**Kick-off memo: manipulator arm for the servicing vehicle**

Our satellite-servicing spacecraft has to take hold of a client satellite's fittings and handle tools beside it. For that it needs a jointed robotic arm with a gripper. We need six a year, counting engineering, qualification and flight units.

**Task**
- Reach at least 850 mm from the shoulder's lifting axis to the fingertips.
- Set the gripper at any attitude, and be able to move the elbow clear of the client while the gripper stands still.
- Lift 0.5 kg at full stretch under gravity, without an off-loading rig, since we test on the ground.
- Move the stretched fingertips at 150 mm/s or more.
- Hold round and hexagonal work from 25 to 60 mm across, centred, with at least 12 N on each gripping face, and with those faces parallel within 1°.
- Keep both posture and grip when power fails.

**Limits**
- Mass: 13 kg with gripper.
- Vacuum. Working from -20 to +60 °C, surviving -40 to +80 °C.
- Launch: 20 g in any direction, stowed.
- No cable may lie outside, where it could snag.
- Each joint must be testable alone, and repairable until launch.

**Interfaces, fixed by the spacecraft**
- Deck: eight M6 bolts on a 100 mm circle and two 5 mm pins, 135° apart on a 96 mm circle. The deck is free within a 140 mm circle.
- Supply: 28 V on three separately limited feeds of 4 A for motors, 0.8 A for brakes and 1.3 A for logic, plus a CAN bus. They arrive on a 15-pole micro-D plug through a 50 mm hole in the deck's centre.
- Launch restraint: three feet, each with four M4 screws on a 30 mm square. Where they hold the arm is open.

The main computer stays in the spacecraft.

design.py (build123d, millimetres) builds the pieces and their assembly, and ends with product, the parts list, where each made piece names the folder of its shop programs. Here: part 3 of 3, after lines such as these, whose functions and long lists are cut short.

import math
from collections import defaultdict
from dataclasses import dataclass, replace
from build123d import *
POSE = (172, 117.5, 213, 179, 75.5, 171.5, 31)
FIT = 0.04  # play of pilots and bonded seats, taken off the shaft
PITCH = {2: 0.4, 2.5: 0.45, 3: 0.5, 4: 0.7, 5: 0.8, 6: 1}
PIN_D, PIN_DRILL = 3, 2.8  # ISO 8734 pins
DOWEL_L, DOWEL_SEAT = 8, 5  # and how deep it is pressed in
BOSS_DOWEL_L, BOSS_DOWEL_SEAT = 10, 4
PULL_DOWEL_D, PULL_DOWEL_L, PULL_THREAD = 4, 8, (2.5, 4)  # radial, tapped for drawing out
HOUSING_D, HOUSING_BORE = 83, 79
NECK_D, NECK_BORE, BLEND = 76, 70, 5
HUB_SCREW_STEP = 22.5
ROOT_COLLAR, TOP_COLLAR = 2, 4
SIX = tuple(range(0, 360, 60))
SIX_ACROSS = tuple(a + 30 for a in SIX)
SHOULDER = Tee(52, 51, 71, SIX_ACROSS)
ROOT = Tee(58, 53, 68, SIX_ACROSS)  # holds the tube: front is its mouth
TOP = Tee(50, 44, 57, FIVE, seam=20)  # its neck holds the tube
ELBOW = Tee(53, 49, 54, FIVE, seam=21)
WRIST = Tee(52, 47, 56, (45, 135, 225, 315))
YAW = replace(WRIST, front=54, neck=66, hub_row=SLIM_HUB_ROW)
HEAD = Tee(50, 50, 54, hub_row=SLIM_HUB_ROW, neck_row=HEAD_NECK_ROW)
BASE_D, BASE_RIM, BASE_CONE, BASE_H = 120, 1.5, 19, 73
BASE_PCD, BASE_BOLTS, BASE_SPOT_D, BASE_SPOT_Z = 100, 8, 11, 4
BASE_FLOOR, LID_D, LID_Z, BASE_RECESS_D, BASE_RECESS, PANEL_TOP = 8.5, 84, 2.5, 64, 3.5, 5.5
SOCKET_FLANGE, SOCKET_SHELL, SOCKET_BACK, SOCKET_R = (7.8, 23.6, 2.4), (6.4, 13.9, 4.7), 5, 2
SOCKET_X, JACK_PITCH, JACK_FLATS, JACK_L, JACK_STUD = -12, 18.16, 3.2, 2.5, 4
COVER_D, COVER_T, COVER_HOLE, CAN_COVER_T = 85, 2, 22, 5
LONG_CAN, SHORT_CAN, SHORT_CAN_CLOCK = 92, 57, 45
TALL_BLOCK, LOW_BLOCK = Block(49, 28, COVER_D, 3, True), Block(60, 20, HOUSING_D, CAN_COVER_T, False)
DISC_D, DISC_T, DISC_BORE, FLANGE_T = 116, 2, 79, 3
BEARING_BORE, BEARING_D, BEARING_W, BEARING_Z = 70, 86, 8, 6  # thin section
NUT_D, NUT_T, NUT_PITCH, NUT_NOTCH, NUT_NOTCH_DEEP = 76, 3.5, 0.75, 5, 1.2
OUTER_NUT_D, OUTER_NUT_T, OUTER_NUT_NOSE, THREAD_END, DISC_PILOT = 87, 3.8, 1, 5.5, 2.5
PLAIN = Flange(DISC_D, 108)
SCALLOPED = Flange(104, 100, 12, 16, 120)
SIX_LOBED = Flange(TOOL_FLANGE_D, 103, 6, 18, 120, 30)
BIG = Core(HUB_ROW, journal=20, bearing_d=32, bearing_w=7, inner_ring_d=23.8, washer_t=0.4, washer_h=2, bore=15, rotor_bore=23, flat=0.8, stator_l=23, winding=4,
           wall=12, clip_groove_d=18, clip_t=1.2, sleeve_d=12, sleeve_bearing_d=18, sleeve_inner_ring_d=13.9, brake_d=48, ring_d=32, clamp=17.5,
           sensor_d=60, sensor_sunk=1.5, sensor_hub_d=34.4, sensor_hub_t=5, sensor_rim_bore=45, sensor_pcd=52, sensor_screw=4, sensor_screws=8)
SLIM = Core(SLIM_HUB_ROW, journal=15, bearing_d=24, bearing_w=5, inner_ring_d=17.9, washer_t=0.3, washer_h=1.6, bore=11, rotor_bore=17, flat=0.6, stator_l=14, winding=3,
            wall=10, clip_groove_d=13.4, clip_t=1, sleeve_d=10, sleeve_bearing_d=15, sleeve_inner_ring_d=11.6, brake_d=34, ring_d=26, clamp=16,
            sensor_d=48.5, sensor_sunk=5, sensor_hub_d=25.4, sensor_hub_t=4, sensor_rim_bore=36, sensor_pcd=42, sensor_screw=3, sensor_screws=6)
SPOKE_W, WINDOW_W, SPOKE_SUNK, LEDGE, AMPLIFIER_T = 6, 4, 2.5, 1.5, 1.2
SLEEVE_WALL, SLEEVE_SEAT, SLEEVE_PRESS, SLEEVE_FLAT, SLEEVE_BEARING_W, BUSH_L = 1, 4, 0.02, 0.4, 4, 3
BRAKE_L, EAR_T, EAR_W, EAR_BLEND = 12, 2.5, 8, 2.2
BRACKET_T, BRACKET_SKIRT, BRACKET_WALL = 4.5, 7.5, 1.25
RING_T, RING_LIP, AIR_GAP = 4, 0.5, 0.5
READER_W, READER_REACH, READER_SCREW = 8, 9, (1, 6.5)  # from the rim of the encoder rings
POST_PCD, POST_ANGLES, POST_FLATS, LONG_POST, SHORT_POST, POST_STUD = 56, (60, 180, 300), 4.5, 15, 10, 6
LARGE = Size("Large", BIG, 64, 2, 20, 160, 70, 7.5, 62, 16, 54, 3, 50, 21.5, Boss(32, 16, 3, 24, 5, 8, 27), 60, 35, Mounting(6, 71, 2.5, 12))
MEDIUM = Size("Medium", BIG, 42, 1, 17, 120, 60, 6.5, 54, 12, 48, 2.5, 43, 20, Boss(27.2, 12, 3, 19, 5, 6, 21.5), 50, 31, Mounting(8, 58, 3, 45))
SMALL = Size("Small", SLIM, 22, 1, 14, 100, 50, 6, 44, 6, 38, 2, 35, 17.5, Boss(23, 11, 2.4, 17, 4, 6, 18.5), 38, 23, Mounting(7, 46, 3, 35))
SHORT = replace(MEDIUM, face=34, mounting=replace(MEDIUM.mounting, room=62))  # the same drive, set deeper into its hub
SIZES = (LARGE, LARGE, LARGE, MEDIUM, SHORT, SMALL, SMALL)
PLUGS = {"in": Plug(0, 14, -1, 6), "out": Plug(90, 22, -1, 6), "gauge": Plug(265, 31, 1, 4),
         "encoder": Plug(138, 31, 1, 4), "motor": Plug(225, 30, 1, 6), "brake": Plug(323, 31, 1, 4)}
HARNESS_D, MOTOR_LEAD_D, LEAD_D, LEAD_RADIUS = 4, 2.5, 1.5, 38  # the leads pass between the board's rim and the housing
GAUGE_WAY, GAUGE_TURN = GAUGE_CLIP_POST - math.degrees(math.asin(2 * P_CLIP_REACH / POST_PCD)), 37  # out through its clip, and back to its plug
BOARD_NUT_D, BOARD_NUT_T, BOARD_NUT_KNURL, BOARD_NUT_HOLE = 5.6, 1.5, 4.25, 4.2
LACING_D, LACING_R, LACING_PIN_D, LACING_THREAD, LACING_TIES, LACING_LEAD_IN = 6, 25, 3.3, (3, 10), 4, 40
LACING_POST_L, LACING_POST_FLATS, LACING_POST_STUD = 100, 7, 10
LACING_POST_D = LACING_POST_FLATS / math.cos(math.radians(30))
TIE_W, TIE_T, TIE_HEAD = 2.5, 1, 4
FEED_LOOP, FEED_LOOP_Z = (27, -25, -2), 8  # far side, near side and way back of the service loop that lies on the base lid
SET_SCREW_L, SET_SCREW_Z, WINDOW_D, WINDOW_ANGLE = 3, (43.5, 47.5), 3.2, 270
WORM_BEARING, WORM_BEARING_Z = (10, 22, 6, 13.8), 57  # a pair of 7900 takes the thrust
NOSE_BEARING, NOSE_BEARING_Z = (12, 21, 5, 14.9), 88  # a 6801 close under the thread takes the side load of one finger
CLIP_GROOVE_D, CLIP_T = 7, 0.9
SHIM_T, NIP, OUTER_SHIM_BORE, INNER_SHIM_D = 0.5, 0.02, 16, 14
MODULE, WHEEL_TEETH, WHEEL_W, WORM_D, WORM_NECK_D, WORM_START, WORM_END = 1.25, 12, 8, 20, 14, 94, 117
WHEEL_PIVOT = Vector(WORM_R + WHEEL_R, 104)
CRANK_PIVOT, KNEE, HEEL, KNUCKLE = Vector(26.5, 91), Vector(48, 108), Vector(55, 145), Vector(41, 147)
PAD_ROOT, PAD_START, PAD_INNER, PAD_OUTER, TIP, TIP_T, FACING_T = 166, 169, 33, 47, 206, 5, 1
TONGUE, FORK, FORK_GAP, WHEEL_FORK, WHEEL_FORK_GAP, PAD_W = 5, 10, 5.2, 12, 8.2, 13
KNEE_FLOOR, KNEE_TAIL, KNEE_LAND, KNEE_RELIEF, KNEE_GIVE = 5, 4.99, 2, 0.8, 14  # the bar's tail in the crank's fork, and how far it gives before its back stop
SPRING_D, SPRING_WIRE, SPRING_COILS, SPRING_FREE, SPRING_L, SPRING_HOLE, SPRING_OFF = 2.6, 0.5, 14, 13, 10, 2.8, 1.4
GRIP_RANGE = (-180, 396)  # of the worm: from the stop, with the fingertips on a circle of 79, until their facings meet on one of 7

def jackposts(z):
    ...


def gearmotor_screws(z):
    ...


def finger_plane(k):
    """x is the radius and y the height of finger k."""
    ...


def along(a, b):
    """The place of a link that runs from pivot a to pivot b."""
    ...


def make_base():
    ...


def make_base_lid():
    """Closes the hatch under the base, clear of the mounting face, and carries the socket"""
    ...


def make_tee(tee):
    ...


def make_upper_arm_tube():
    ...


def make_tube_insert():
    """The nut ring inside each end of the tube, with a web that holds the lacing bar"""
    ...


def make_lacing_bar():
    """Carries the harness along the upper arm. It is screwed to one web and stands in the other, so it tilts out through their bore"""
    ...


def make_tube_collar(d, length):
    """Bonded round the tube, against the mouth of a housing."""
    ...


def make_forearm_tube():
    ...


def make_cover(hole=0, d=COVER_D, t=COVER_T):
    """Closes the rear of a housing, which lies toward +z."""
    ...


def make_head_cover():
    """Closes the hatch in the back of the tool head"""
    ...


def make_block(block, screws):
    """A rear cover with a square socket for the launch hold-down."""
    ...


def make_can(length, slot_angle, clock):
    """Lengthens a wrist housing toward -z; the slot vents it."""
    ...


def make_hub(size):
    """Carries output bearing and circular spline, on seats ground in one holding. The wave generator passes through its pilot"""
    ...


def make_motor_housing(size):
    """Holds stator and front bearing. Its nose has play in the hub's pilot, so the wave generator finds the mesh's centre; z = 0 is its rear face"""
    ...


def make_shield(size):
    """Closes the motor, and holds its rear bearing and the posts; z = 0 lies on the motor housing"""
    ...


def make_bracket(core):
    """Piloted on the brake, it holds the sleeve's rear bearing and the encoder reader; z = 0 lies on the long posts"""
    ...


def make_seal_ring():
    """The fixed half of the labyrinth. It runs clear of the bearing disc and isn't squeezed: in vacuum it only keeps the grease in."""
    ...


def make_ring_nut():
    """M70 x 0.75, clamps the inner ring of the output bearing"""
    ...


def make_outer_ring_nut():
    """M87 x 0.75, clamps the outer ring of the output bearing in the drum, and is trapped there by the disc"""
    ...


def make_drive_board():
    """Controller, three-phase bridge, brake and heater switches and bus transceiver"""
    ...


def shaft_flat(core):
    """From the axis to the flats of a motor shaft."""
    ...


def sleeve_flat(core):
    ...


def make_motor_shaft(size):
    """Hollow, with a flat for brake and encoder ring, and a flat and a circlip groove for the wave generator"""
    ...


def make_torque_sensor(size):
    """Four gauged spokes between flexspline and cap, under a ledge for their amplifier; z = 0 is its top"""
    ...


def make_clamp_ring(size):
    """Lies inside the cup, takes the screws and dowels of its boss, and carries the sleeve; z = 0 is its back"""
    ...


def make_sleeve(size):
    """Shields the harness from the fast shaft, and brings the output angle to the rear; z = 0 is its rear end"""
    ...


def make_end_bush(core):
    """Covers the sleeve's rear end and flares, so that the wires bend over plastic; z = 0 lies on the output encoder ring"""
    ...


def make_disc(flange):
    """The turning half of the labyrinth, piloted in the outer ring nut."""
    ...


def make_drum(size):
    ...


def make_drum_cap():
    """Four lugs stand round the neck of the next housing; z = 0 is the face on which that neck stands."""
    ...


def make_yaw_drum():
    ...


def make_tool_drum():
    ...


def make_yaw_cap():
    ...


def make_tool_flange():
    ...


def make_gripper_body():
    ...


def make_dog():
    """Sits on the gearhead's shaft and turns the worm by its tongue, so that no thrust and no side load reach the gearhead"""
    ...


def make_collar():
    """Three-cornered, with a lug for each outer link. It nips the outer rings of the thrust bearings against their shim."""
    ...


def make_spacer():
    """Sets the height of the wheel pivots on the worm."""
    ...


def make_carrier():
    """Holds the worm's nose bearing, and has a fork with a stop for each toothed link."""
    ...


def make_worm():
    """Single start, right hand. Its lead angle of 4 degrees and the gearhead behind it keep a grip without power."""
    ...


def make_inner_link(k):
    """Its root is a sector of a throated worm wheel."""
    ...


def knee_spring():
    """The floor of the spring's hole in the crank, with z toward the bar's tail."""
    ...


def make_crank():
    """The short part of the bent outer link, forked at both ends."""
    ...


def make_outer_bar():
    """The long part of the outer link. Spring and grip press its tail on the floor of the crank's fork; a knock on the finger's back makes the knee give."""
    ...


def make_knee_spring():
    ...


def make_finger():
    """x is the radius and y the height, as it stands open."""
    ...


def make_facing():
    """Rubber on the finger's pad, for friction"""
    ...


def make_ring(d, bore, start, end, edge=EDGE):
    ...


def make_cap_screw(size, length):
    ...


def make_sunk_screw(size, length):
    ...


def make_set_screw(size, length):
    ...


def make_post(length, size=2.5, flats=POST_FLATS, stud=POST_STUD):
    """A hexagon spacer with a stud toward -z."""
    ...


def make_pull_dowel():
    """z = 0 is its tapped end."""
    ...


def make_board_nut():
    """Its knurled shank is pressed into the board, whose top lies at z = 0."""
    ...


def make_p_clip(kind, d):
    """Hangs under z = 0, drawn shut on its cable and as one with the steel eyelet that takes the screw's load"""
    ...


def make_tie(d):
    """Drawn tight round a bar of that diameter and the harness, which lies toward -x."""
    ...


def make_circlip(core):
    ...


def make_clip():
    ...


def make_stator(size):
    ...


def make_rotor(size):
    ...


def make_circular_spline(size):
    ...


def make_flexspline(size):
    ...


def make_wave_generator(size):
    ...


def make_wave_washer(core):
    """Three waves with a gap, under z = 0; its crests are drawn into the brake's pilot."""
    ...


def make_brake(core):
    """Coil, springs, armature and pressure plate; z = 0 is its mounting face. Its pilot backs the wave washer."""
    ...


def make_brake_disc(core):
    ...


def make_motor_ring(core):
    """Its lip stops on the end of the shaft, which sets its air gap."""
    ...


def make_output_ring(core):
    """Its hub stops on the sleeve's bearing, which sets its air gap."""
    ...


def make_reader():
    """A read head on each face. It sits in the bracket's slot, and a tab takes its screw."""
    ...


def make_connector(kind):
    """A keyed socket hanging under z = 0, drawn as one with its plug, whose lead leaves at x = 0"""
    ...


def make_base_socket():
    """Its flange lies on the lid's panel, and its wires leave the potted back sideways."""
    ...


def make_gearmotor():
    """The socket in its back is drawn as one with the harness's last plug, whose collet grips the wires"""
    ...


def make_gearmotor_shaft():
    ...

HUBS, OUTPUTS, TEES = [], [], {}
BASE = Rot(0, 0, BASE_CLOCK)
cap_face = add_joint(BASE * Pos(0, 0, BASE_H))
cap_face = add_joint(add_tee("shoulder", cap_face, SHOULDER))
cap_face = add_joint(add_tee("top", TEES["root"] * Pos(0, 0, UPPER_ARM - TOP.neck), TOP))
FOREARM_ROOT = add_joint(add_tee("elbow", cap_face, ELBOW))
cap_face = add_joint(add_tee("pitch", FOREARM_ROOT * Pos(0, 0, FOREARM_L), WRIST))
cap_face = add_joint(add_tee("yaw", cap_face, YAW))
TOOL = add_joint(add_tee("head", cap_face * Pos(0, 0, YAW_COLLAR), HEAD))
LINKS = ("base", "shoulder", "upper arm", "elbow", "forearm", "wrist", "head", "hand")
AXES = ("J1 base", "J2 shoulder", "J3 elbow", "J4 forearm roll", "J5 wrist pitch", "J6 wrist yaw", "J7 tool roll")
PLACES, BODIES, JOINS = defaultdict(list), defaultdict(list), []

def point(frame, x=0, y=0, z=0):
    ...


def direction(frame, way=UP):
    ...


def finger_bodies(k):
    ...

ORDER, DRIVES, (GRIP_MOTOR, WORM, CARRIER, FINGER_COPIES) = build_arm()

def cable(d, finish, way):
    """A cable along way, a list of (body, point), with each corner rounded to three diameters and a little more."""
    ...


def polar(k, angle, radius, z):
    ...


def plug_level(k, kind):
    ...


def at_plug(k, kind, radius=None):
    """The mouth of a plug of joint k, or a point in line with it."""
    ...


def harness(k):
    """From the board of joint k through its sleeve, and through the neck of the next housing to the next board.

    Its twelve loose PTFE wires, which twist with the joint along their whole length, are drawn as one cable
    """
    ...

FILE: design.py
def leads(k):
    """Motor, brake, encoder and strain gauge leads of joint k, each to its plug."""
    size, body, core = SIZES[k], LINKS[k], SIZES[k].core

    def round_board(kind, *corners):
        return [*((body, polar(k, PLUGS[kind].angle, r, z)) for r, z in corners), at_plug(k, kind, LEAD_RADIUS), at_plug(k, kind)]

    def from_side(kind, radius, z):
        return round_board(kind, (radius, z), (LEAD_RADIUS, z))

    start, rim = max(core.bearing_d / 2 + 3.4, size.stator_d / 2 - 6), size.stator_d / 2 - 1.4
    clear = start + (rim - start) * (size.stator - size.shield_rear + 3) / (size.stator - size.motor_rear)
    motor = round_board("motor", (start, size.stator), (clear, size.shield_rear - 3), (LEAD_RADIUS, size.board + 8))
    beside, out, top = (HARNESS_D + LEAD_D) / 2 + 0.1, core.sensor_hub_d / 2 + 1.2, size.sensor_top - LEDGE + AMPLIFIER_T
    gauge = [(LINKS[k + 1], polar(k, GAUGE_WAY, r, z)) for r, z in ((out, top), (out, top + 3.1 * LEAD_D), (beside, top + 3.1 * LEAD_D))]
    gauge += [(body, polar(k, GAUGE_WAY, r, plug_level(k, "gauge"))) for r in (beside, GAUGE_TURN)]
    return [cable(MOTOR_LEAD_D, "red plastic", motor),
            cable(LEAD_D, "yellow plastic", from_side("brake", core.brake_d / 2, size.bracket + BRACKET_SKIRT + 3)),
            cable(LEAD_D, "grey plastic", from_side("encoder", core.ring_d / 2 + READER_REACH, size.bracket - EAR_T - 1)),
            cable(LEAD_D, "blue plastic", gauge + [at_plug(k, "gauge", GAUGE_TURN), at_plug(k, "gauge")])]


def feed():
    """From the socket in the base to the first board. Its service loop lets the lid come 80 away while the plug is latched or released."""
    (far, near, back), level = FEED_LOOP, BASE_H + plug_level(0, "in")
    x, z = SOCKET_X + SOCKET_SHELL[0] / 2, PANEL_TOP + SOCKET_FLANGE[2] + SOCKET_BACK / 2
    corners = ((x, 0, z), (x + 6, 0, z), (x + 16, 0, FEED_LOOP_Z), (far, 0, FEED_LOOP_Z), (far, near, FEED_LOOP_Z), (back, near, FEED_LOOP_Z),
               (back, back * math.tan(math.radians(HUB_SCREW_STEP)), level))
    return cable(HARNESS_D, "black plastic", [*(("base", point(BASE, *corner)) for corner in corners), at_plug(0, "in")])


CABLES = [feed(), *(harness(k) for k in range(len(AXES))), *(lead for k in range(len(AXES)) for lead in leads(k))]


def copies(piece, shape):
    return [place * shape for place in PLACES[piece]]


if __name__ == "__main__":
    assembly = Compound(children=[
        *copies("Base", make_base()),  # Base
        *copies("Base lid", make_base_lid()),  # Base lid
        *copies("Shoulder housing", make_tee(SHOULDER)),  # Shoulder housing
        *copies("Root housing", make_tee(ROOT)),  # Root housing
        *copies("Top housing", make_tee(TOP)),  # Top housing
        *copies("Elbow housing", make_tee(ELBOW)),  # Elbow housing
        *copies("Wrist housing", make_tee(WRIST)),  # Wrist housing
        *copies("Yaw housing", make_tee(YAW)),  # Yaw housing
        *copies("Tool head", make_tee(HEAD)),  # Tool head
        *copies("Upper arm tube", make_upper_arm_tube()),  # Upper arm tube
        *copies("Tube insert", make_tube_insert()),  # Tube insert
        *copies("Lacing bar", make_lacing_bar()),  # Lacing bar
        *copies("Root collar", make_tube_collar(HOUSING_D, ROOT_COLLAR)),  # Root collar
        *copies("Top collar", make_tube_collar(NECK_D, TOP_COLLAR)),  # Top collar
        *copies("Forearm tube", make_forearm_tube()),  # Forearm tube
        *copies("Shoulder cover", make_cover(COVER_HOLE)),  # Shoulder cover
        *copies("Top cover", make_cover()),  # Top cover
        *copies("Can cover", make_cover(0, HOUSING_D, CAN_COVER_T)),  # Can cover
        *copies("Head cover", make_head_cover()),  # Head cover
        *copies("Root block", make_block(TALL_BLOCK, SIX_ACROSS)),  # Root block
        *copies("Elbow block", make_block(TALL_BLOCK, SIX)),  # Elbow block
        *copies("Wrist block", make_block(LOW_BLOCK, SIX)),  # Wrist block
        *copies("Long can", make_can(LONG_CAN, 180, 0)),  # Long can
        *copies("Short can", make_can(SHORT_CAN, SHORT_CAN_CLOCK, SHORT_CAN_CLOCK)),  # Short can
        *copies("Large drum", make_drum(LARGE)),  # Large drum
        *copies("Roll drum", make_drum(MEDIUM)),  # Roll drum
        *copies("Pitch drum", make_drum(SHORT)),  # Pitch drum
        *copies("Yaw drum", make_yaw_drum()),  # Yaw drum
        *copies("Tool drum", make_tool_drum()),  # Tool drum
        *copies("Drum cap", make_drum_cap()),  # Drum cap
        *copies("Pitch cap", make_drum_cap()),  # Pitch cap
        *copies("Yaw cap", make_yaw_cap()),  # Yaw cap
        *copies("Tool flange", make_tool_flange()),  # Tool flange
        *copies("Bearing disc", make_disc(PLAIN)),  # Bearing disc
        *copies("Yaw bearing disc", make_disc(SCALLOPED)),  # Yaw bearing disc
        *copies("Tool bearing disc", make_disc(SIX_LOBED)),  # Tool bearing disc
        *copies("Seal ring", make_seal_ring()),  # Seal ring
        *copies("Ring nut", make_ring_nut()),  # Ring nut
        *copies("Outer ring nut", make_outer_ring_nut()),  # Outer ring nut
        *copies("Drive board", make_drive_board()),  # Drive board
        *copies("Pitch hub", make_hub(SHORT)),  # Pitch hub
        *copies("Large hub", make_hub(LARGE)),  # Large hub
        *copies("Large motor housing", make_motor_housing(LARGE)),  # Large motor housing
        *copies("Large shield", make_shield(LARGE)),  # Large shield
        *copies("Large stator", make_stator(LARGE)),  # Large stator
        *copies("Large rotor", make_rotor(LARGE)),  # Large rotor
        *copies("Large circular spline", make_circular_spline(LARGE)),  # Large circular spline
        *copies("Large flexspline", make_flexspline(LARGE)),  # Large flexspline
        *copies("Large wave generator", make_wave_generator(LARGE)),  # Large wave generator

        *copies("Large clamp ring", make_clamp_ring(LARGE)),  # Large clamp ring
        *copies("Large torque sensor", make_torque_sensor(LARGE)),  # Large torque sensor
        *copies("Medium hub", make_hub(MEDIUM)),  # Medium hub
        *copies("Medium motor housing", make_motor_housing(MEDIUM)),  # Medium motor housing
        *copies("Medium shield", make_shield(MEDIUM)),  # Medium shield
        *copies("Medium stator", make_stator(MEDIUM)),  # Medium stator
        *copies("Medium rotor", make_rotor(MEDIUM)),  # Medium rotor
        *copies("Medium circular spline", make_circular_spline(MEDIUM)),  # Medium circular spline
        *copies("Medium flexspline", make_flexspline(MEDIUM)),  # Medium flexspline
        *copies("Medium wave generator", make_wave_generator(MEDIUM)),  # Medium wave generator
        *copies("Medium clamp ring", make_clamp_ring(MEDIUM)),  # Medium clamp ring
        *copies("Medium torque sensor", make_torque_sensor(MEDIUM)),  # Medium torque sensor
        *copies("Small hub", make_hub(SMALL)),  # Small hub
        *copies("Small motor housing", make_motor_housing(SMALL)),  # Small motor housing
        *copies("Small shield", make_shield(SMALL)),  # Small shield
        *copies("Small stator", make_stator(SMALL)),  # Small stator
        *copies("Small rotor", make_rotor(SMALL)),  # Small rotor
        *copies("Small circular spline", make_circular_spline(SMALL)),  # Small circular spline
        *copies("Small flexspline", make_flexspline(SMALL)),  # Small flexspline
        *copies("Small wave generator", make_wave_generator(SMALL)),  # Small wave generator
        *copies("Small clamp ring", make_clamp_ring(SMALL)),  # Small clamp ring
        *copies("Small torque sensor", make_torque_sensor(SMALL)),  # Small torque sensor
        *copies("Big motor shaft", make_motor_shaft(LARGE)),  # Big motor shaft
        *copies("Big sleeve", make_sleeve(LARGE)),  # Big sleeve
        *copies("Big end bush", make_end_bush(BIG)),  # Big end bush
        *copies("Big encoder bracket", make_bracket(BIG)),  # Big encoder bracket
        *copies("Big sleeve bearing inner ring", make_ring(BIG.sleeve_inner_ring_d, BIG.sleeve_d, 0, SLEEVE_BEARING_W, 0.15)),  # Big sleeve bearing inner ring
        *copies("Big sleeve bearing outer ring", make_ring(BIG.sleeve_bearing_d, BIG.sleeve_inner_ring_d + 0.5, 0, SLEEVE_BEARING_W, 0.15)),  # Big sleeve bearing outer ring
        *copies("Big circlip", make_circlip(BIG)),  # Big circlip
        *copies("Big shaft bearing inner ring", make_ring(BIG.inner_ring_d, BIG.journal, 0, BIG.bearing_w)),  # Big shaft bearing inner ring
        *copies("Big shaft bearing outer ring", make_ring(BIG.bearing_d, BIG.inner_ring_d + 0.5, 0, BIG.bearing_w)),  # Big shaft bearing outer ring
        *copies("Big wave washer", make_wave_washer(BIG)),  # Big wave washer
        *copies("Big brake", make_brake(BIG)),  # Big brake
        *copies("Big brake disc", make_brake_disc(BIG)),  # Big brake disc
        *copies("Big motor encoder ring", make_motor_ring(BIG)),  # Big motor encoder ring
        *copies("Big output encoder ring", make_output_ring(BIG)),  # Big output encoder ring
        *copies("Big cable bush", make_ring(BIG.sleeve_d - FIT, BIG.sleeve_d - 2 * SLEEVE_WALL, 0, BUSH_L)),  # Big cable bush
        *copies("Big gauge amplifier", make_ring(BIG.sensor_rim_bore - FIT, BIG.sensor_hub_d - 0.4, 0, AMPLIFIER_T)),  # Big gauge amplifier
        *copies("Slim motor shaft", make_motor_shaft(SMALL)),  # Slim motor shaft
        *copies("Slim sleeve", make_sleeve(SMALL)),  # Slim sleeve
        *copies("Slim end bush", make_end_bush(SLIM)),  # Slim end bush
        *copies("Slim encoder bracket", make_bracket(SLIM)),  # Slim encoder bracket
        *copies("Slim sleeve bearing inner ring", make_ring(SLIM.sleeve_inner_ring_d, SLIM.sleeve_d, 0, SLEEVE_BEARING_W, 0.15)),  # Slim sleeve bearing inner ring
        *copies("Slim sleeve bearing outer ring", make_ring(SLIM.sleeve_bearing_d, SLIM.sleeve_inner_ring_d + 0.5, 0, SLEEVE_BEARING_W, 0.15)),  # Slim sleeve bearing outer ring
        *copies("Slim circlip", make_circlip(SLIM)),  # Slim circlip
        *copies("Slim shaft bearing inner ring", make_ring(SLIM.inner_ring_d, SLIM.journal, 0, SLIM.bearing_w)),  # Slim shaft bearing inner ring
        *copies("Slim shaft bearing outer ring", make_ring(SLIM.bearing_d, SLIM.inner_ring_d + 0.5, 0, SLIM.bearing_w)),  # Slim shaft bearing outer ring
        *copies("Slim wave washer", make_wave_washer(SLIM)),  # Slim wave washer
        *copies("Slim brake", make_brake(SLIM)),  # Slim brake
        *copies("Slim brake disc", make_brake_disc(SLIM)),  # Slim brake disc
        *copies("Slim motor encoder ring", make_motor_ring(SLIM)),  # Slim motor encoder ring
        *copies("Slim output encoder ring", make_output_ring(SLIM)),  # Slim output encoder ring
        *copies("Slim cable bush", make_ring(SLIM.sleeve_d - FIT, SLIM.sleeve_d - 2 * SLEEVE_WALL, 0, BUSH_L)),  # Slim cable bush
        *copies("Slim gauge amplifier", make_ring(SLIM.sensor_rim_bore - FIT, SLIM.sensor_hub_d - 0.4, 0, AMPLIFIER_T)),  # Slim gauge amplifier
        *copies("Angular bearing inner ring", make_ring(BEARING_BORE + 7.5, BEARING_BORE, 0, BEARING_W)),  # Angular bearing inner ring
        *copies("Angular bearing outer ring", make_ring(BEARING_D, BEARING_D - 8, 0, BEARING_W)),  # Angular bearing outer ring
        *copies("Crossed roller bearing inner ring", make_ring(BEARING_BORE + 7.5, BEARING_BORE, 0, BEARING_W)),  # Crossed roller bearing inner ring
        *copies("Crossed roller bearing outer ring", make_ring(BEARING_D, BEARING_D - 8, 0, BEARING_W)),  # Crossed roller bearing outer ring
        *copies("Long post", make_post(LONG_POST)),  # Long post
        *copies("Short post", make_post(SHORT_POST)),  # Short post
        *copies("Jackpost", make_post(JACK_L, 2, JACK_FLATS, JACK_STUD)),  # Jackpost
        *copies("Lacing post", make_post(LACING_POST_L, 4, LACING_POST_FLATS, LACING_POST_STUD)),  # Lacing post
        *copies("Bar tie", make_tie(LACING_D)),  # Bar tie
        *copies("Post tie", make_tie(LACING_POST_D)),  # Post tie
        *copies("Harness clip", make_p_clip("in", HARNESS_D)),  # Harness clip
        *copies("Gauge clip", make_p_clip("gauge", LEAD_D)),  # Gauge clip
        *copies("Board nut", make_board_nut()),  # Board nut
        *copies("Encoder reader", make_reader()),  # Encoder reader
        *copies("Bus connector", make_connector("in")),  # Bus connector
        *copies("Motor connector", make_connector("motor")),  # Motor connector
        *copies("Encoder connector", make_connector("encoder")),  # Encoder connector
        *copies("Gauge connector", make_connector("gauge")),  # Gauge connector
        *copies("Brake connector", make_connector("brake")),  # Brake connector
        *copies("Base socket", make_base_socket()),  # Base socket
        *copies("Gripper body", make_gripper_body()),  # Gripper body
        *copies("Collar", make_collar()),  # Collar
        *copies("Spacer ring", make_spacer()),  # Spacer ring
        *copies("Carrier", make_carrier()),  # Carrier
        *copies("Worm", make_worm()),  # Worm
        *copies("Drive dog", make_dog()),  # Drive dog
        *copies("Inner link A", make_inner_link(0)),  # Inner link A
        *copies("Inner link B", make_inner_link(1)),  # Inner link B
        *copies("Inner link C", make_inner_link(2)),  # Inner link C
        *copies("Crank", make_crank()),  # Crank
        *copies("Outer bar", make_outer_bar()),  # Outer bar
        *copies("Knee spring", make_knee_spring()),  # Knee spring
        *copies("Finger", make_finger()),  # Finger
        *copies("Facing", make_facing()),  # Facing
        *copies("Gearmotor", make_gearmotor()),  # Gearmotor
        *copies("Gearmotor shaft", make_gearmotor_shaft()),  # Gearmotor shaft
        *copies("Worm bearing inner ring", make_ring(WORM_BEARING[3], WORM_BEARING[0], 0, WORM_BEARING[2])),  # Worm bearing inner ring
        *copies("Worm bearing outer ring", make_ring(WORM_BEARING[1], WORM_BEARING[3] + 0.5, 0, WORM_BEARING[2])),  # Worm bearing outer ring
        *copies("Nose bearing inner ring", make_ring(NOSE_BEARING[3], NOSE_BEARING[0], 0, NOSE_BEARING[2])),  # Nose bearing inner ring
        *copies("Nose bearing outer ring", make_ring(NOSE_BEARING[1], NOSE_BEARING[3] + 0.5, 0, NOSE_BEARING[2])),  # Nose bearing outer ring
        *copies("Worm clip", make_clip()),  # Worm clip
        *copies("Outer shim", make_ring(WORM_BEARING[1] - FIT, OUTER_SHIM_BORE, 0, SHIM_T, 0)),  # Outer shim
        *copies("Inner shim", make_ring(INNER_SHIM_D, WORM_BEARING[0] + FIT, 0, SHIM_T, 0)),  # Inner shim
        *copies("Dowel", make_ring(PIN_D, 0, 0, DOWEL_L)),  # Dowel
        *copies("Boss dowel", make_ring(PIN_D, 0, 0, BOSS_DOWEL_L)),  # Boss dowel
        *copies("Pull dowel", make_pull_dowel()),  # Pull dowel
        *copies("Pivot pin", make_ring(PIN_D, 0, 0, FORK)),  # Pivot pin
        *copies("Wheel pin", make_ring(PIN_D, 0, 0, WHEEL_FORK)),  # Wheel pin
        *copies("Cap screw M2.5x6", make_cap_screw(2.5, 6)),  # Cap screw M2.5x6
        *copies("Cap screw M2.5x8", make_cap_screw(2.5, 8)),  # Cap screw M2.5x8
        *copies("Cap screw M2.5x12", make_cap_screw(2.5, 12)),  # Cap screw M2.5x12
        *copies("Cap screw M2x5", make_cap_screw(2, 5)),  # Cap screw M2x5
        *copies("Cap screw M2x6", make_cap_screw(2, 6)),  # Cap screw M2x6
        *copies("Cap screw M3x8", make_cap_screw(3, 8)),  # Cap screw M3x8
        *copies("Cap screw M3x12", make_cap_screw(3, 12)),  # Cap screw M3x12
        *copies("Cap screw M3x35", make_cap_screw(3, 35)),  # Cap screw M3x35
        *copies("Cap screw M3x45", make_cap_screw(3, 45)),  # Cap screw M3x45
        *copies("Cap screw M4x10", make_cap_screw(4, 10)),  # Cap screw M4x10
        *copies("Cap screw M4x12", make_cap_screw(4, 12)),  # Cap screw M4x12
        *copies("Cap screw M5x16", make_cap_screw(5, 16)),  # Cap screw M5x16
        *copies("Set screw M2.5x3", make_set_screw(2.5, SET_SCREW_L)),  # Set screw M2.5x3
        *copies("Sunk screw M2.5x6", make_sunk_screw(2.5, 6)),  # Sunk screw M2.5x6
        *copies("Sunk screw M2.5x8", make_sunk_screw(2.5, 8)),  # Sunk screw M2.5x8
        *copies("Sunk screw M2x4", make_sunk_screw(2, 4)),  # Sunk screw M2x4
        *copies("Sunk screw M2x6", make_sunk_screw(2, 6)),  # Sunk screw M2x6
        *copies("Sunk screw M3x12", make_sunk_screw(3, 12)),  # Sunk screw M3x12
        *copies("Sunk screw M3x8", make_sunk_screw(3, 8)),  # Sunk screw M3x8
    ])

    RED, GOLD, SILVER = "#a80a0e anodised aluminium", "#c9a22a anodised aluminium", "aluminium"
    STRONG, PLAIN_ALLOY, TITANIUM = "aluminium 7075-T6", "aluminium 6061-T6", "titanium grade 2"

    def made(name, material, finish, folder=None, **more):
        return {name: {"folder": folder or name.lower().replace(" ", "_"), "material": material, "finish": finish, **more}}

    def bought(name, what, material, finish, grams, **more):
        return {name: {"bought": what, "material": material, "finish": finish, "grams": grams, **more}}

    def thread(male, d, start, end, pitch=None, at=(0, 0)):
        return {"male": male, "d": d, "pitch": pitch or PITCH[d], "from": [*at, start], "to": [*at, end]}

    def ring_thread(core, flat):
        return [{"male": False, "d": 2.5, "pitch": PITCH[2.5], "from": [core.ring_d / 2, 0, RING_T / 2], "to": [flat, 0, RING_T / 2]}]

    def drum(name, finish):  # titanium takes no red or gold dye, so the drums are painted
        return made(name, TITANIUM, f"{finish.split()[0]} paint", threads=[thread(False, OUTER_NUT_D, DISC_T, THREAD_END, NUT_PITCH)])

    def hub(name, size):
        return made(name, TITANIUM, "titanium", threads=[thread(True, BEARING_BORE, size.nut, size.nut + NUT_T, NUT_PITCH)])

    # Every screw and post is set with thread locker. "glue" is epoxy on the tube, the facings and the amplifiers,
    # and retaining compound in the close round seats. Gears, worm and bearings run in PFPE vacuum grease.
    # The threads of the ring nuts are burnished with molybdenum disulphide, so that they don't gall, and locked by a bead of epoxy.
    pieces = {}
    for entry in (
        made("Base", STRONG, SILVER), made("Wrist housing", STRONG, RED), made("Yaw housing", STRONG, RED), made("Upper arm tube", PLAIN_ALLOY, RED),
        *(made(n, STRONG, GOLD) for n in ("Shoulder housing", "Root housing", "Top housing", "Elbow housing", "Tool head", "Yaw cap")),
        *(made(n, PLAIN_ALLOY, GOLD) for n in ("Forearm tube", "Shoulder cover", "Head cover", "Long can", "Short can")),
        made("Top cover", PLAIN_ALLOY, GOLD, "blind_cover"), made("Can cover", PLAIN_ALLOY, SILVER),
        made("Root collar", PLAIN_ALLOY, RED), made("Top collar", PLAIN_ALLOY, RED), made("Lacing bar", PLAIN_ALLOY, SILVER),
        *(made(n, STRONG, SILVER) for n in ("Base lid", "Tube insert", "Bearing disc")),
        *(made(f"{n} block", STRONG, SILVER) for n in ("Root", "Elbow", "Wrist")),
        drum("Large drum", RED), drum("Roll drum", RED), drum("Pitch drum", GOLD), drum("Yaw drum", GOLD),
        hub("Large hub", LARGE), hub("Medium hub", MEDIUM), hub("Pitch hub", SHORT), hub("Small hub", SMALL),
        made("Drum cap", STRONG, RED), made("Pitch cap", STRONG, GOLD, "drum_cap"),
        drum("Tool drum", "#5a2410"), made("Tool flange", STRONG, "#8a5c54 anodised aluminium"),
        made("Yaw bearing disc", STRONG, "#b9c21c anodised aluminium"), made("Tool bearing disc", STRONG, "#f080b8 anodised aluminium"),
        made("Seal ring", "PTFE", "#2fe0b8 plastic"), made("Drive board", "FR4", "green plastic"),
        made("Ring nut", TITANIUM, "titanium", threads=[thread(False, BEARING_BORE, 0, NUT_T, NUT_PITCH)]),
        made("Outer ring nut", TITANIUM, "titanium", threads=[thread(True, OUTER_NUT_D, OUTER_NUT_NOSE, OUTER_NUT_T - NUT_NOTCH_DEEP, NUT_PITCH)]),
        made("Gripper body", STRONG, "#e07878 anodised aluminium"), made("Collar", STRONG, "#f00808 anodised aluminium"),
        made("Spacer ring", STRONG, "#40c070 anodised aluminium"), made("Carrier", STRONG, "#f0f0f0 anodised aluminium"),
        made("Worm", "stainless steel 420", "#1818d0 paint"),  # hardened; the blue is an air-cured dry-film lubricant
        made("Drive dog", "stainless steel 420", "steel"), made("Crank", STRONG, "#dca060 anodised aluminium"),
        made("Knee spring", "stainless steel 304", "steel"), made("Facing", "rubber FKM", "#666664 rubber"),
        *(made(f"Inner link {k}", "phosphor bronze", "bronze") for k in "ABC"),
        made("Outer bar", STRONG, "#ff8030 anodised aluminium"), made("Finger", STRONG, "#666664 anodised aluminium"),
        bought("Base socket", "micro-D socket MIL-DTL-83513, 15 poles, 3 A, potted, wires to the side", "aluminium", "nickel", 4,
               threads=[thread(False, 2, PANEL_TOP, PANEL_TOP + SOCKET_FLANGE[2], at=tuple(p.position)[:2]) for p in jackposts(0)]),
        bought("Jackpost", "jackpost for a micro-D socket", "stainless steel 304", "stainless steel", 0.2,
               threads=[thread(True, 2, 0, -JACK_STUD), thread(False, 2, JACK_L, 0.5)]),
        *(bought(f"{n} connector", f"round latching socket and plug, side entry, low outgassing, gold contacts, {poles} poles, {amps} A, key {key}",
                 "PPS-GF40", "black plastic", grams) for n, poles, amps, key, grams in
          (("Bus", 12, 3, "A", 1.5), ("Motor", 8, 3, "B", 1.5), ("Encoder", 6, 1, "A", 0.5), ("Gauge", 4, 1, "A", 0.5), ("Brake", 2, 1, "A", 0.5))),
        *(bought(f"{n} clip", f"PEEK P-clip for a cable of {d} mm, with steel eyelet", "PPSU", "beige plastic", 0.4)
          for n, d in (("Harness", HARNESS_D), ("Gauge", LEAD_D))),
        *(bought(f"{n} tie", f"ETFE cable tie {TIE_W} mm", "PTFE", "light blue plastic", 0.2, flexible=True) for n in ("Bar", "Post")),  # ETFE
        bought("Board nut", "broaching nut M2.5 for circuit boards", "stainless steel 304", "stainless steel", 0.3, threads=[thread(False, 2.5, -BOARD_NUT_T, BOARD_NUT_T)]),
        bought("Lacing post", f"hexagon spacer M4 x {LACING_POST_L}, male and female", "aluminium", "aluminium", 11, threads=[thread(True, 4, 0, -LACING_POST_STUD)]),
        bought("Encoder reader", "double magnetic encoder read head, 3.3 V", "FR4", "blue plastic", 1.5),
        *(bought(f"{n} post", f"hexagon spacer M2.5 x {length}, male and female", "aluminium", "aluminium", 0.6,
                 threads=[thread(True, 2.5, 0, -POST_STUD), thread(False, 2.5, length, length - POST_STUD)]) for n, length in (("Long", LONG_POST), ("Short", SHORT_POST))),
        *(bought(f"{n} {side} ring", f"thin-section {what} 70 x 86 x 8, 440C", "stainless steel 420", "steel", grams)
          for n, what in (("Angular bearing", "angular contact ball bearing"), ("Crossed roller bearing", "crossed roller bearing"))
          for side, grams in (("inner", 44), ("outer", 52))),
        bought("Gearmotor", GEARMOTOR := "flat brushless motor 22 mm, 28 V 5 W, with size 5 strain wave gearhead 100:1, 0.6 Nm, encoder, bus driver and socket",
               "steel", "steel", 62,
               threads=[thread(False, 2, 0, -4, at=tuple(p.position)[:2]) for p in gearmotor_screws(0)]),
        bought("Gearmotor shaft", GEARMOTOR, "steel", "steel", 1.8),
        *(bought(f"Worm bearing {side} ring", "angular contact ball bearing 7900, 10 x 22 x 6, matched in pairs", "stainless steel 420", "steel", grams)
          for side, grams in (("inner", 3), ("outer", 6))),
        {f"Nose bearing {side} ring": {"bought": "BEARING 6801"} for side in ("inner", "outer")},
        {"Worm clip": {"bought": f"DIN6799 {CLIP_GROOVE_D}"}},
        *(bought(f"{n} shim", f"precision shim ring {bore} x {d} x {SHIM_T}, picked from a set in steps of 0.01", "stainless spring steel 301", "steel", grams)
          for n, bore, d, grams in (("Outer", OUTER_SHIM_BORE, WORM_BEARING[1], 0.7), ("Inner", WORM_BEARING[0], INNER_SHIM_D, 0.3))),
        bought("Pull dowel", f"hardened dowel pin {PULL_DOWEL_D} m6 x {PULL_DOWEL_L}, tapped M{PULL_THREAD[0]}", "stainless steel 420", "stainless steel", 0.65),
        *(bought(n, f"hardened dowel pin {PIN_D} m6 x {length}, ISO 8734", "stainless steel 420", "steel", grams)
          for n, length, grams in (("Pivot pin", FORK, 0.55), ("Wheel pin", WHEEL_FORK, 0.66), ("Dowel", DOWEL_L, 0.44), ("Boss dowel", BOSS_DOWEL_L, 0.55))),
        {name: {"bought": f"{standard} {name.split()[-1]}", "finish": "stainless steel"} for name in PLACES
         for kind, standard in (("Cap screw", "ISO4762"), ("Sunk screw", "ISO10642"), ("Set screw", "ISO4026")) if name.startswith(kind)},
    ):
        pieces |= entry
    # Motor torque in Nm, its winding in Nm/A and ohms from phase to phase, and grams of stator, rotor, circular spline, flexspline and wave generator
    for size, torque, per_amp, ohms, grams in ((LARGE, 0.57, 0.45, 9, (160, 48, 135, 40, 95)), (MEDIUM, 0.3, 0.32, 10, (89, 30, 72, 30, 48)),
                                               (SMALL, 0.12, 0.16, 10, (40, 13, 45, 17, 28))):
        a = size.name
        motor = f"frameless brushless motor {size.stator_d} mm, 28 V, {torque} Nm, wound for {per_amp} Nm/A and {ohms} ohm, with thermistor and 4 W survival heater"
        gear = f"high-torque strain wave reducer set, size {size.gear}, {size.ratio}:1, hollow shaft"
        pieces |= made(f"{a} shield", STRONG, SILVER) | made(f"{a} torque sensor", STRONG, SILVER) | made(f"{a} clamp ring", TITANIUM, "titanium")
        pieces |= made(f"{a} motor housing", STRONG, SILVER)
        pieces |= bought(f"{a} stator", motor, "steel", "copper", grams[0]) | bought(f"{a} rotor", motor, "steel", "blackened steel", grams[1])
        for part, mass in zip(("circular spline", "flexspline", "wave generator"), grams[2:]):
            pieces |= bought(f"{a} {part}", gear, "steel", "steel", mass)
    for b, core, bearing, tail_bearing, preload, torque, grams in (("Big", BIG, 6804, 6701, 89, 0.7, 92), ("Slim", SLIM, 6802, 6700, 67, 0.15, 42)):
        brake = f"spring-applied power-off brake {core.brake_d} mm, {torque} Nm, 28 V 3 W"
        pieces |= made(f"{b} motor shaft", TITANIUM, "titanium") | made(f"{b} sleeve", TITANIUM, "titanium") | made(f"{b} encoder bracket", STRONG, SILVER)
        pieces |= made(f"{b} end bush", "PPSU", "beige plastic")
        for side, share in (("inner", 0.07), ("outer", 0.15)):
            pieces |= bought(f"{b} sleeve bearing {side} ring", f"thin ball bearing {tail_bearing}, {core.sleeve_d} x {core.sleeve_bearing_d} x {SLEEVE_BEARING_W}",
                             "stainless steel 420", "steel", round(share * core.sleeve_d, 1))
        pieces |= bought(f"{b} circlip", f"circlip DIN 471 {core.journal - 1} x {core.clip_t}", "stainless spring steel 301", "steel", core.clip_t, flexible=True)
        pieces |= {f"{b} shaft bearing {side} ring": {"bought": f"BEARING {bearing}"} for side in ("inner", "outer")}
        pieces |= bought(f"{b} wave washer", f"wave spring washer for a {core.bearing_d} mm bearing, {preload} N at {core.washer_h} mm, free height 3.7",
                         "stainless spring steel 301", "steel", 0.7 if core is BIG else 0.4, flexible=True)
        pieces |= bought(f"{b} brake", brake, "steel", "blackened steel", grams) | bought(f"{b} brake disc", brake, "steel", "brown plastic", 8)
        pieces |= bought(f"{b} motor encoder ring", f"magnetic encoder ring {core.ring_d} mm on a set screw hub, motor side", "aluminium", "black plastic", 7,
                         threads=ring_thread(core, shaft_flat(core)))
        pieces |= bought(f"{b} output encoder ring", f"absolute magnetic encoder ring {core.ring_d} mm on a set screw hub, output side", "aluminium", "black plastic", 8,
                         threads=ring_thread(core, sleeve_flat(core)))
        pieces |= bought(f"{b} cable bush", f"cable bush {core.sleeve_d - 2 * SLEEVE_WALL} x {core.sleeve_d} x {BUSH_L}", "PPSU", "white plastic", 0.3)
        pieces |= bought(f"{b} gauge amplifier", f"strain gauge bridge with ring amplifier, 3.3 V, {core.sensor_rim_bore} mm", "FR4", "green plastic", 2)

    # Travel to each side of the straight pose, that pose on the hub, and speed, rated and peak torque.
    # Rated is at most the motor's torque through its gear at 70 %. Stretched out on the ground with the payload, the arm asks
    # 61 Nm of J2, 23 of J3, 9 of J4, 4 of J5 and 2.5 of J6; reaching full speed in half a second adds 2 Nm at J2.
    travel = (180, 150, 170, 180, 150, 150, 180)
    straight = (POSE[0], 180, 180, 180, 180, 180, POSE[6])
    ratings = ((10, 63, 92), (10, 63, 92), (10, 63, 92), (15, 24, 54), (20, 24, 54), (20, 8, 25), (20, 8, 25))
    joints, couples, drives, loops, stops, springs, followers = [], [], [], [], [], [], []
    for k, name in enumerate(AXES):
        line, rotor = {"type": "hinge", "on": LINKS[k], "at": point(HUBS[k]), "axis": direction(HUBS[k])}, f"J{k + 1} rotor"
        joints.append({"name": name, "moves": LINKS[k + 1], "range": [round(straight[k] - POSE[k] + way * travel[k], 1) for way in (-1, 1)], **line})
        joints.append({"name": rotor, "moves": rotor, **line})
        couples.append({"follows": rotor, "drive": name, "ratio": -SIZES[k].ratio, "between": DRIVES[k]["gear"], "unit": True})
        drives.append({"joint": name, "by": DRIVES[k]["motor"], "brake": True, **dict(zip(("speed", "rated", "peak"), ratings[k]))})
    joints.append({"name": "grip", "type": "hinge", "on": "hand", "moves": "worm", "at": point(TOOL), "axis": direction(TOOL), "range": list(GRIP_RANGE)})
    drives.append({"joint": "grip", "by": GRIP_MOTOR, "rated": 0.6, "peak": 1.2, "speed": 240})  # about 15 N at each fingertip
    for k, named in enumerate(FINGER_COPIES):
        plane, (inner, lower, upper, tip), knee = TOOL * finger_plane(k), finger_bodies(k), f"knee {k + 1}"
        for name, on, moves, at, more in ((inner, "hand", inner, WHEEL_PIVOT, {}), (lower, "hand", lower, CRANK_PIVOT, {}),
                                          (knee, lower, upper, KNEE, {"range": [-KNEE_GIVE, 0]}), (tip, inner, tip, KNUCKLE, {})):
            joints.append({"name": name, "type": "hinge", "on": on, "moves": moves, "at": point(plane, at.X, at.Y), "axis": direction(plane), **more})
        loops.append({"between": [upper, tip], "at": point(plane, HEEL.X, HEEL.Y), "axis": direction(plane)})
        couples.append({"follows": inner, "drive": "grip", "ratio": 1 / WHEEL_TEETH, "between": [named["link"], WORM]})
        stops.append({"joint": "grip", "at": GRIP_RANGE[0], "between": [named["link"], CARRIER]})
        followers.append({"joint": knee, "between": [named["bar"], named["crank"]], "toward": 1})
        seat = plane * along(CRANK_PIVOT, KNEE) * knee_spring()
        springs.append({"copy": named["spring"], "from": [lower, point(seat)], "to": [upper, point(seat, z=SPRING_L)]})

    # Each socket is screwed onto its own spigot while both are bare. The radial dowel holes are drilled and reamed through both,
    # and the socket's are opened to their slip size. The two are then marked as a pair, parted, cleaned and finished.
    sockets_on = {"Large hub": ("Base", "Shoulder housing", "Top housing"), "Medium hub": ("Elbow housing",), "Pitch hub": ("Wrist housing",),
                  "Small hub": ("Yaw housing", "Tool head"), "Large drum": ("Drum cap",), "Roll drum": ("Drum cap",), "Pitch drum": ("Pitch cap",),
                  "Drum cap": ("Shoulder housing", "Root housing", "Elbow housing", "Forearm tube"), "Forearm tube": ("Wrist housing",),
                  "Pitch cap": ("Yaw housing",), "Yaw cap": ("Tool head",)}

    product = {
        "name": "InspeCity satellite servicing arm",
        "yearly": 6,
        "pieces": pieces,
        "bodies": BODIES,
        "joins": JOINS,
        "tolerances": {"together": [[socket, spigot] for spigot, sockets in sockets_on.items() for socket in sockets]},
        "joints": joints,
        "couples": couples,
        "loops": loops,
        "stops": stops,
        "springs": springs,
        "followers": followers,
        "drives": drives,
        "tools": [{"on": "Carrier-1", "at": point(TOOL, z=TIP - 20), "payload_kg": 0.5}],
        # Supply, from the spacecraft through the base socket and from board to board by the harness, whose contacts bear 3 A each:
        #   motor rail 28 V, 4 A on three contacts: each board's three-phase bridge (1.75 A rms, 2.5 A peak, motor lead), and the gripper's
        #     gearmotor with its own driver (0.3 A, last length of the harness). Rated and peak torque take 1.25 and 1.85 A of the large motors,
        #     0.9 and 2.0 A of the medium, 0.7 and 2.25 A of the small. Lifting the stretched arm on the ground takes 2 A from the rail.
        #     The shunt's reading is lifted off zero, so the controller also sees the current of a joint that brakes or is driven back;
        #   brake rail 28 V, 0.8 A on one contact: each board's brake switch (0.11 A, brake lead). Nothing joins it to the motor rail;
        #   logic rail 28 V, 1.3 A on one contact: each board's heater switch (0.14 A, motor lead) and 3.3 V converter, which feeds controller,
        #     bus transceiver, both encoders (encoder lead), torque gauges (gauge lead) and thermistor (motor lead);
        #   return on four contacts; CAN bus, one pair, clamped on each board, with a terminator in the spacecraft and one in the gearmotor's driver;
        #   chassis wire, which bonds every link to the spacecraft: through each board's plated screw hole and post, and the gearmotor's case.
        #     Pilots, spigots and threads are left bare of anodising and paint.
        # Each rail comes from a latching current limiter in the spacecraft, which is its fuse.
        # The stop command, or the stop button of the ground rig, opens the motor rail with one channel and the brake rail with the other:
        # the brakes close even if a falling arm feeds the motor rail back, and the logic stays live.
        "cables": CABLES,
        "order": ORDER,
        "show": [
            {"move": {"J1 base": -25, "J2 shoulder": 25, "J3 elbow": 30, "J5 wrist pitch": 30, "grip": GRIP_RANGE[0]}, "seconds": 1.5},
            {"move": {"J2 shoulder": 10, "J3 elbow": 5, "J4 forearm roll": -30, "J6 wrist yaw": -70}, "seconds": 1.5},
            {"move": {"grip": GRIP_RANGE[1]}, "seconds": 1},
            {"move": {"J1 base": 30, "J2 shoulder": 45, "J3 elbow": 50, "J4 forearm roll": 20, "J7 tool roll": 120}, "seconds": 1.5},
            {"move": {**{name: 0 for name in AXES}, "grip": 0}, "seconds": 1.5},
        ],
        "stands": False,
        "mounted": ["Base-1"],
        "spec": {"grams": 13000, "volts": 28, "mates": [["Base-1", f"PCD {BASE_PCD}"]],
                 "work": [{"drive": "grip", "by": "motor", "out": "inner link 1", "travel": (GRIP_RANGE[1] - GRIP_RANGE[0]) / WHEEL_TEETH, "newtons": 800, "rated": 600}]},
    }
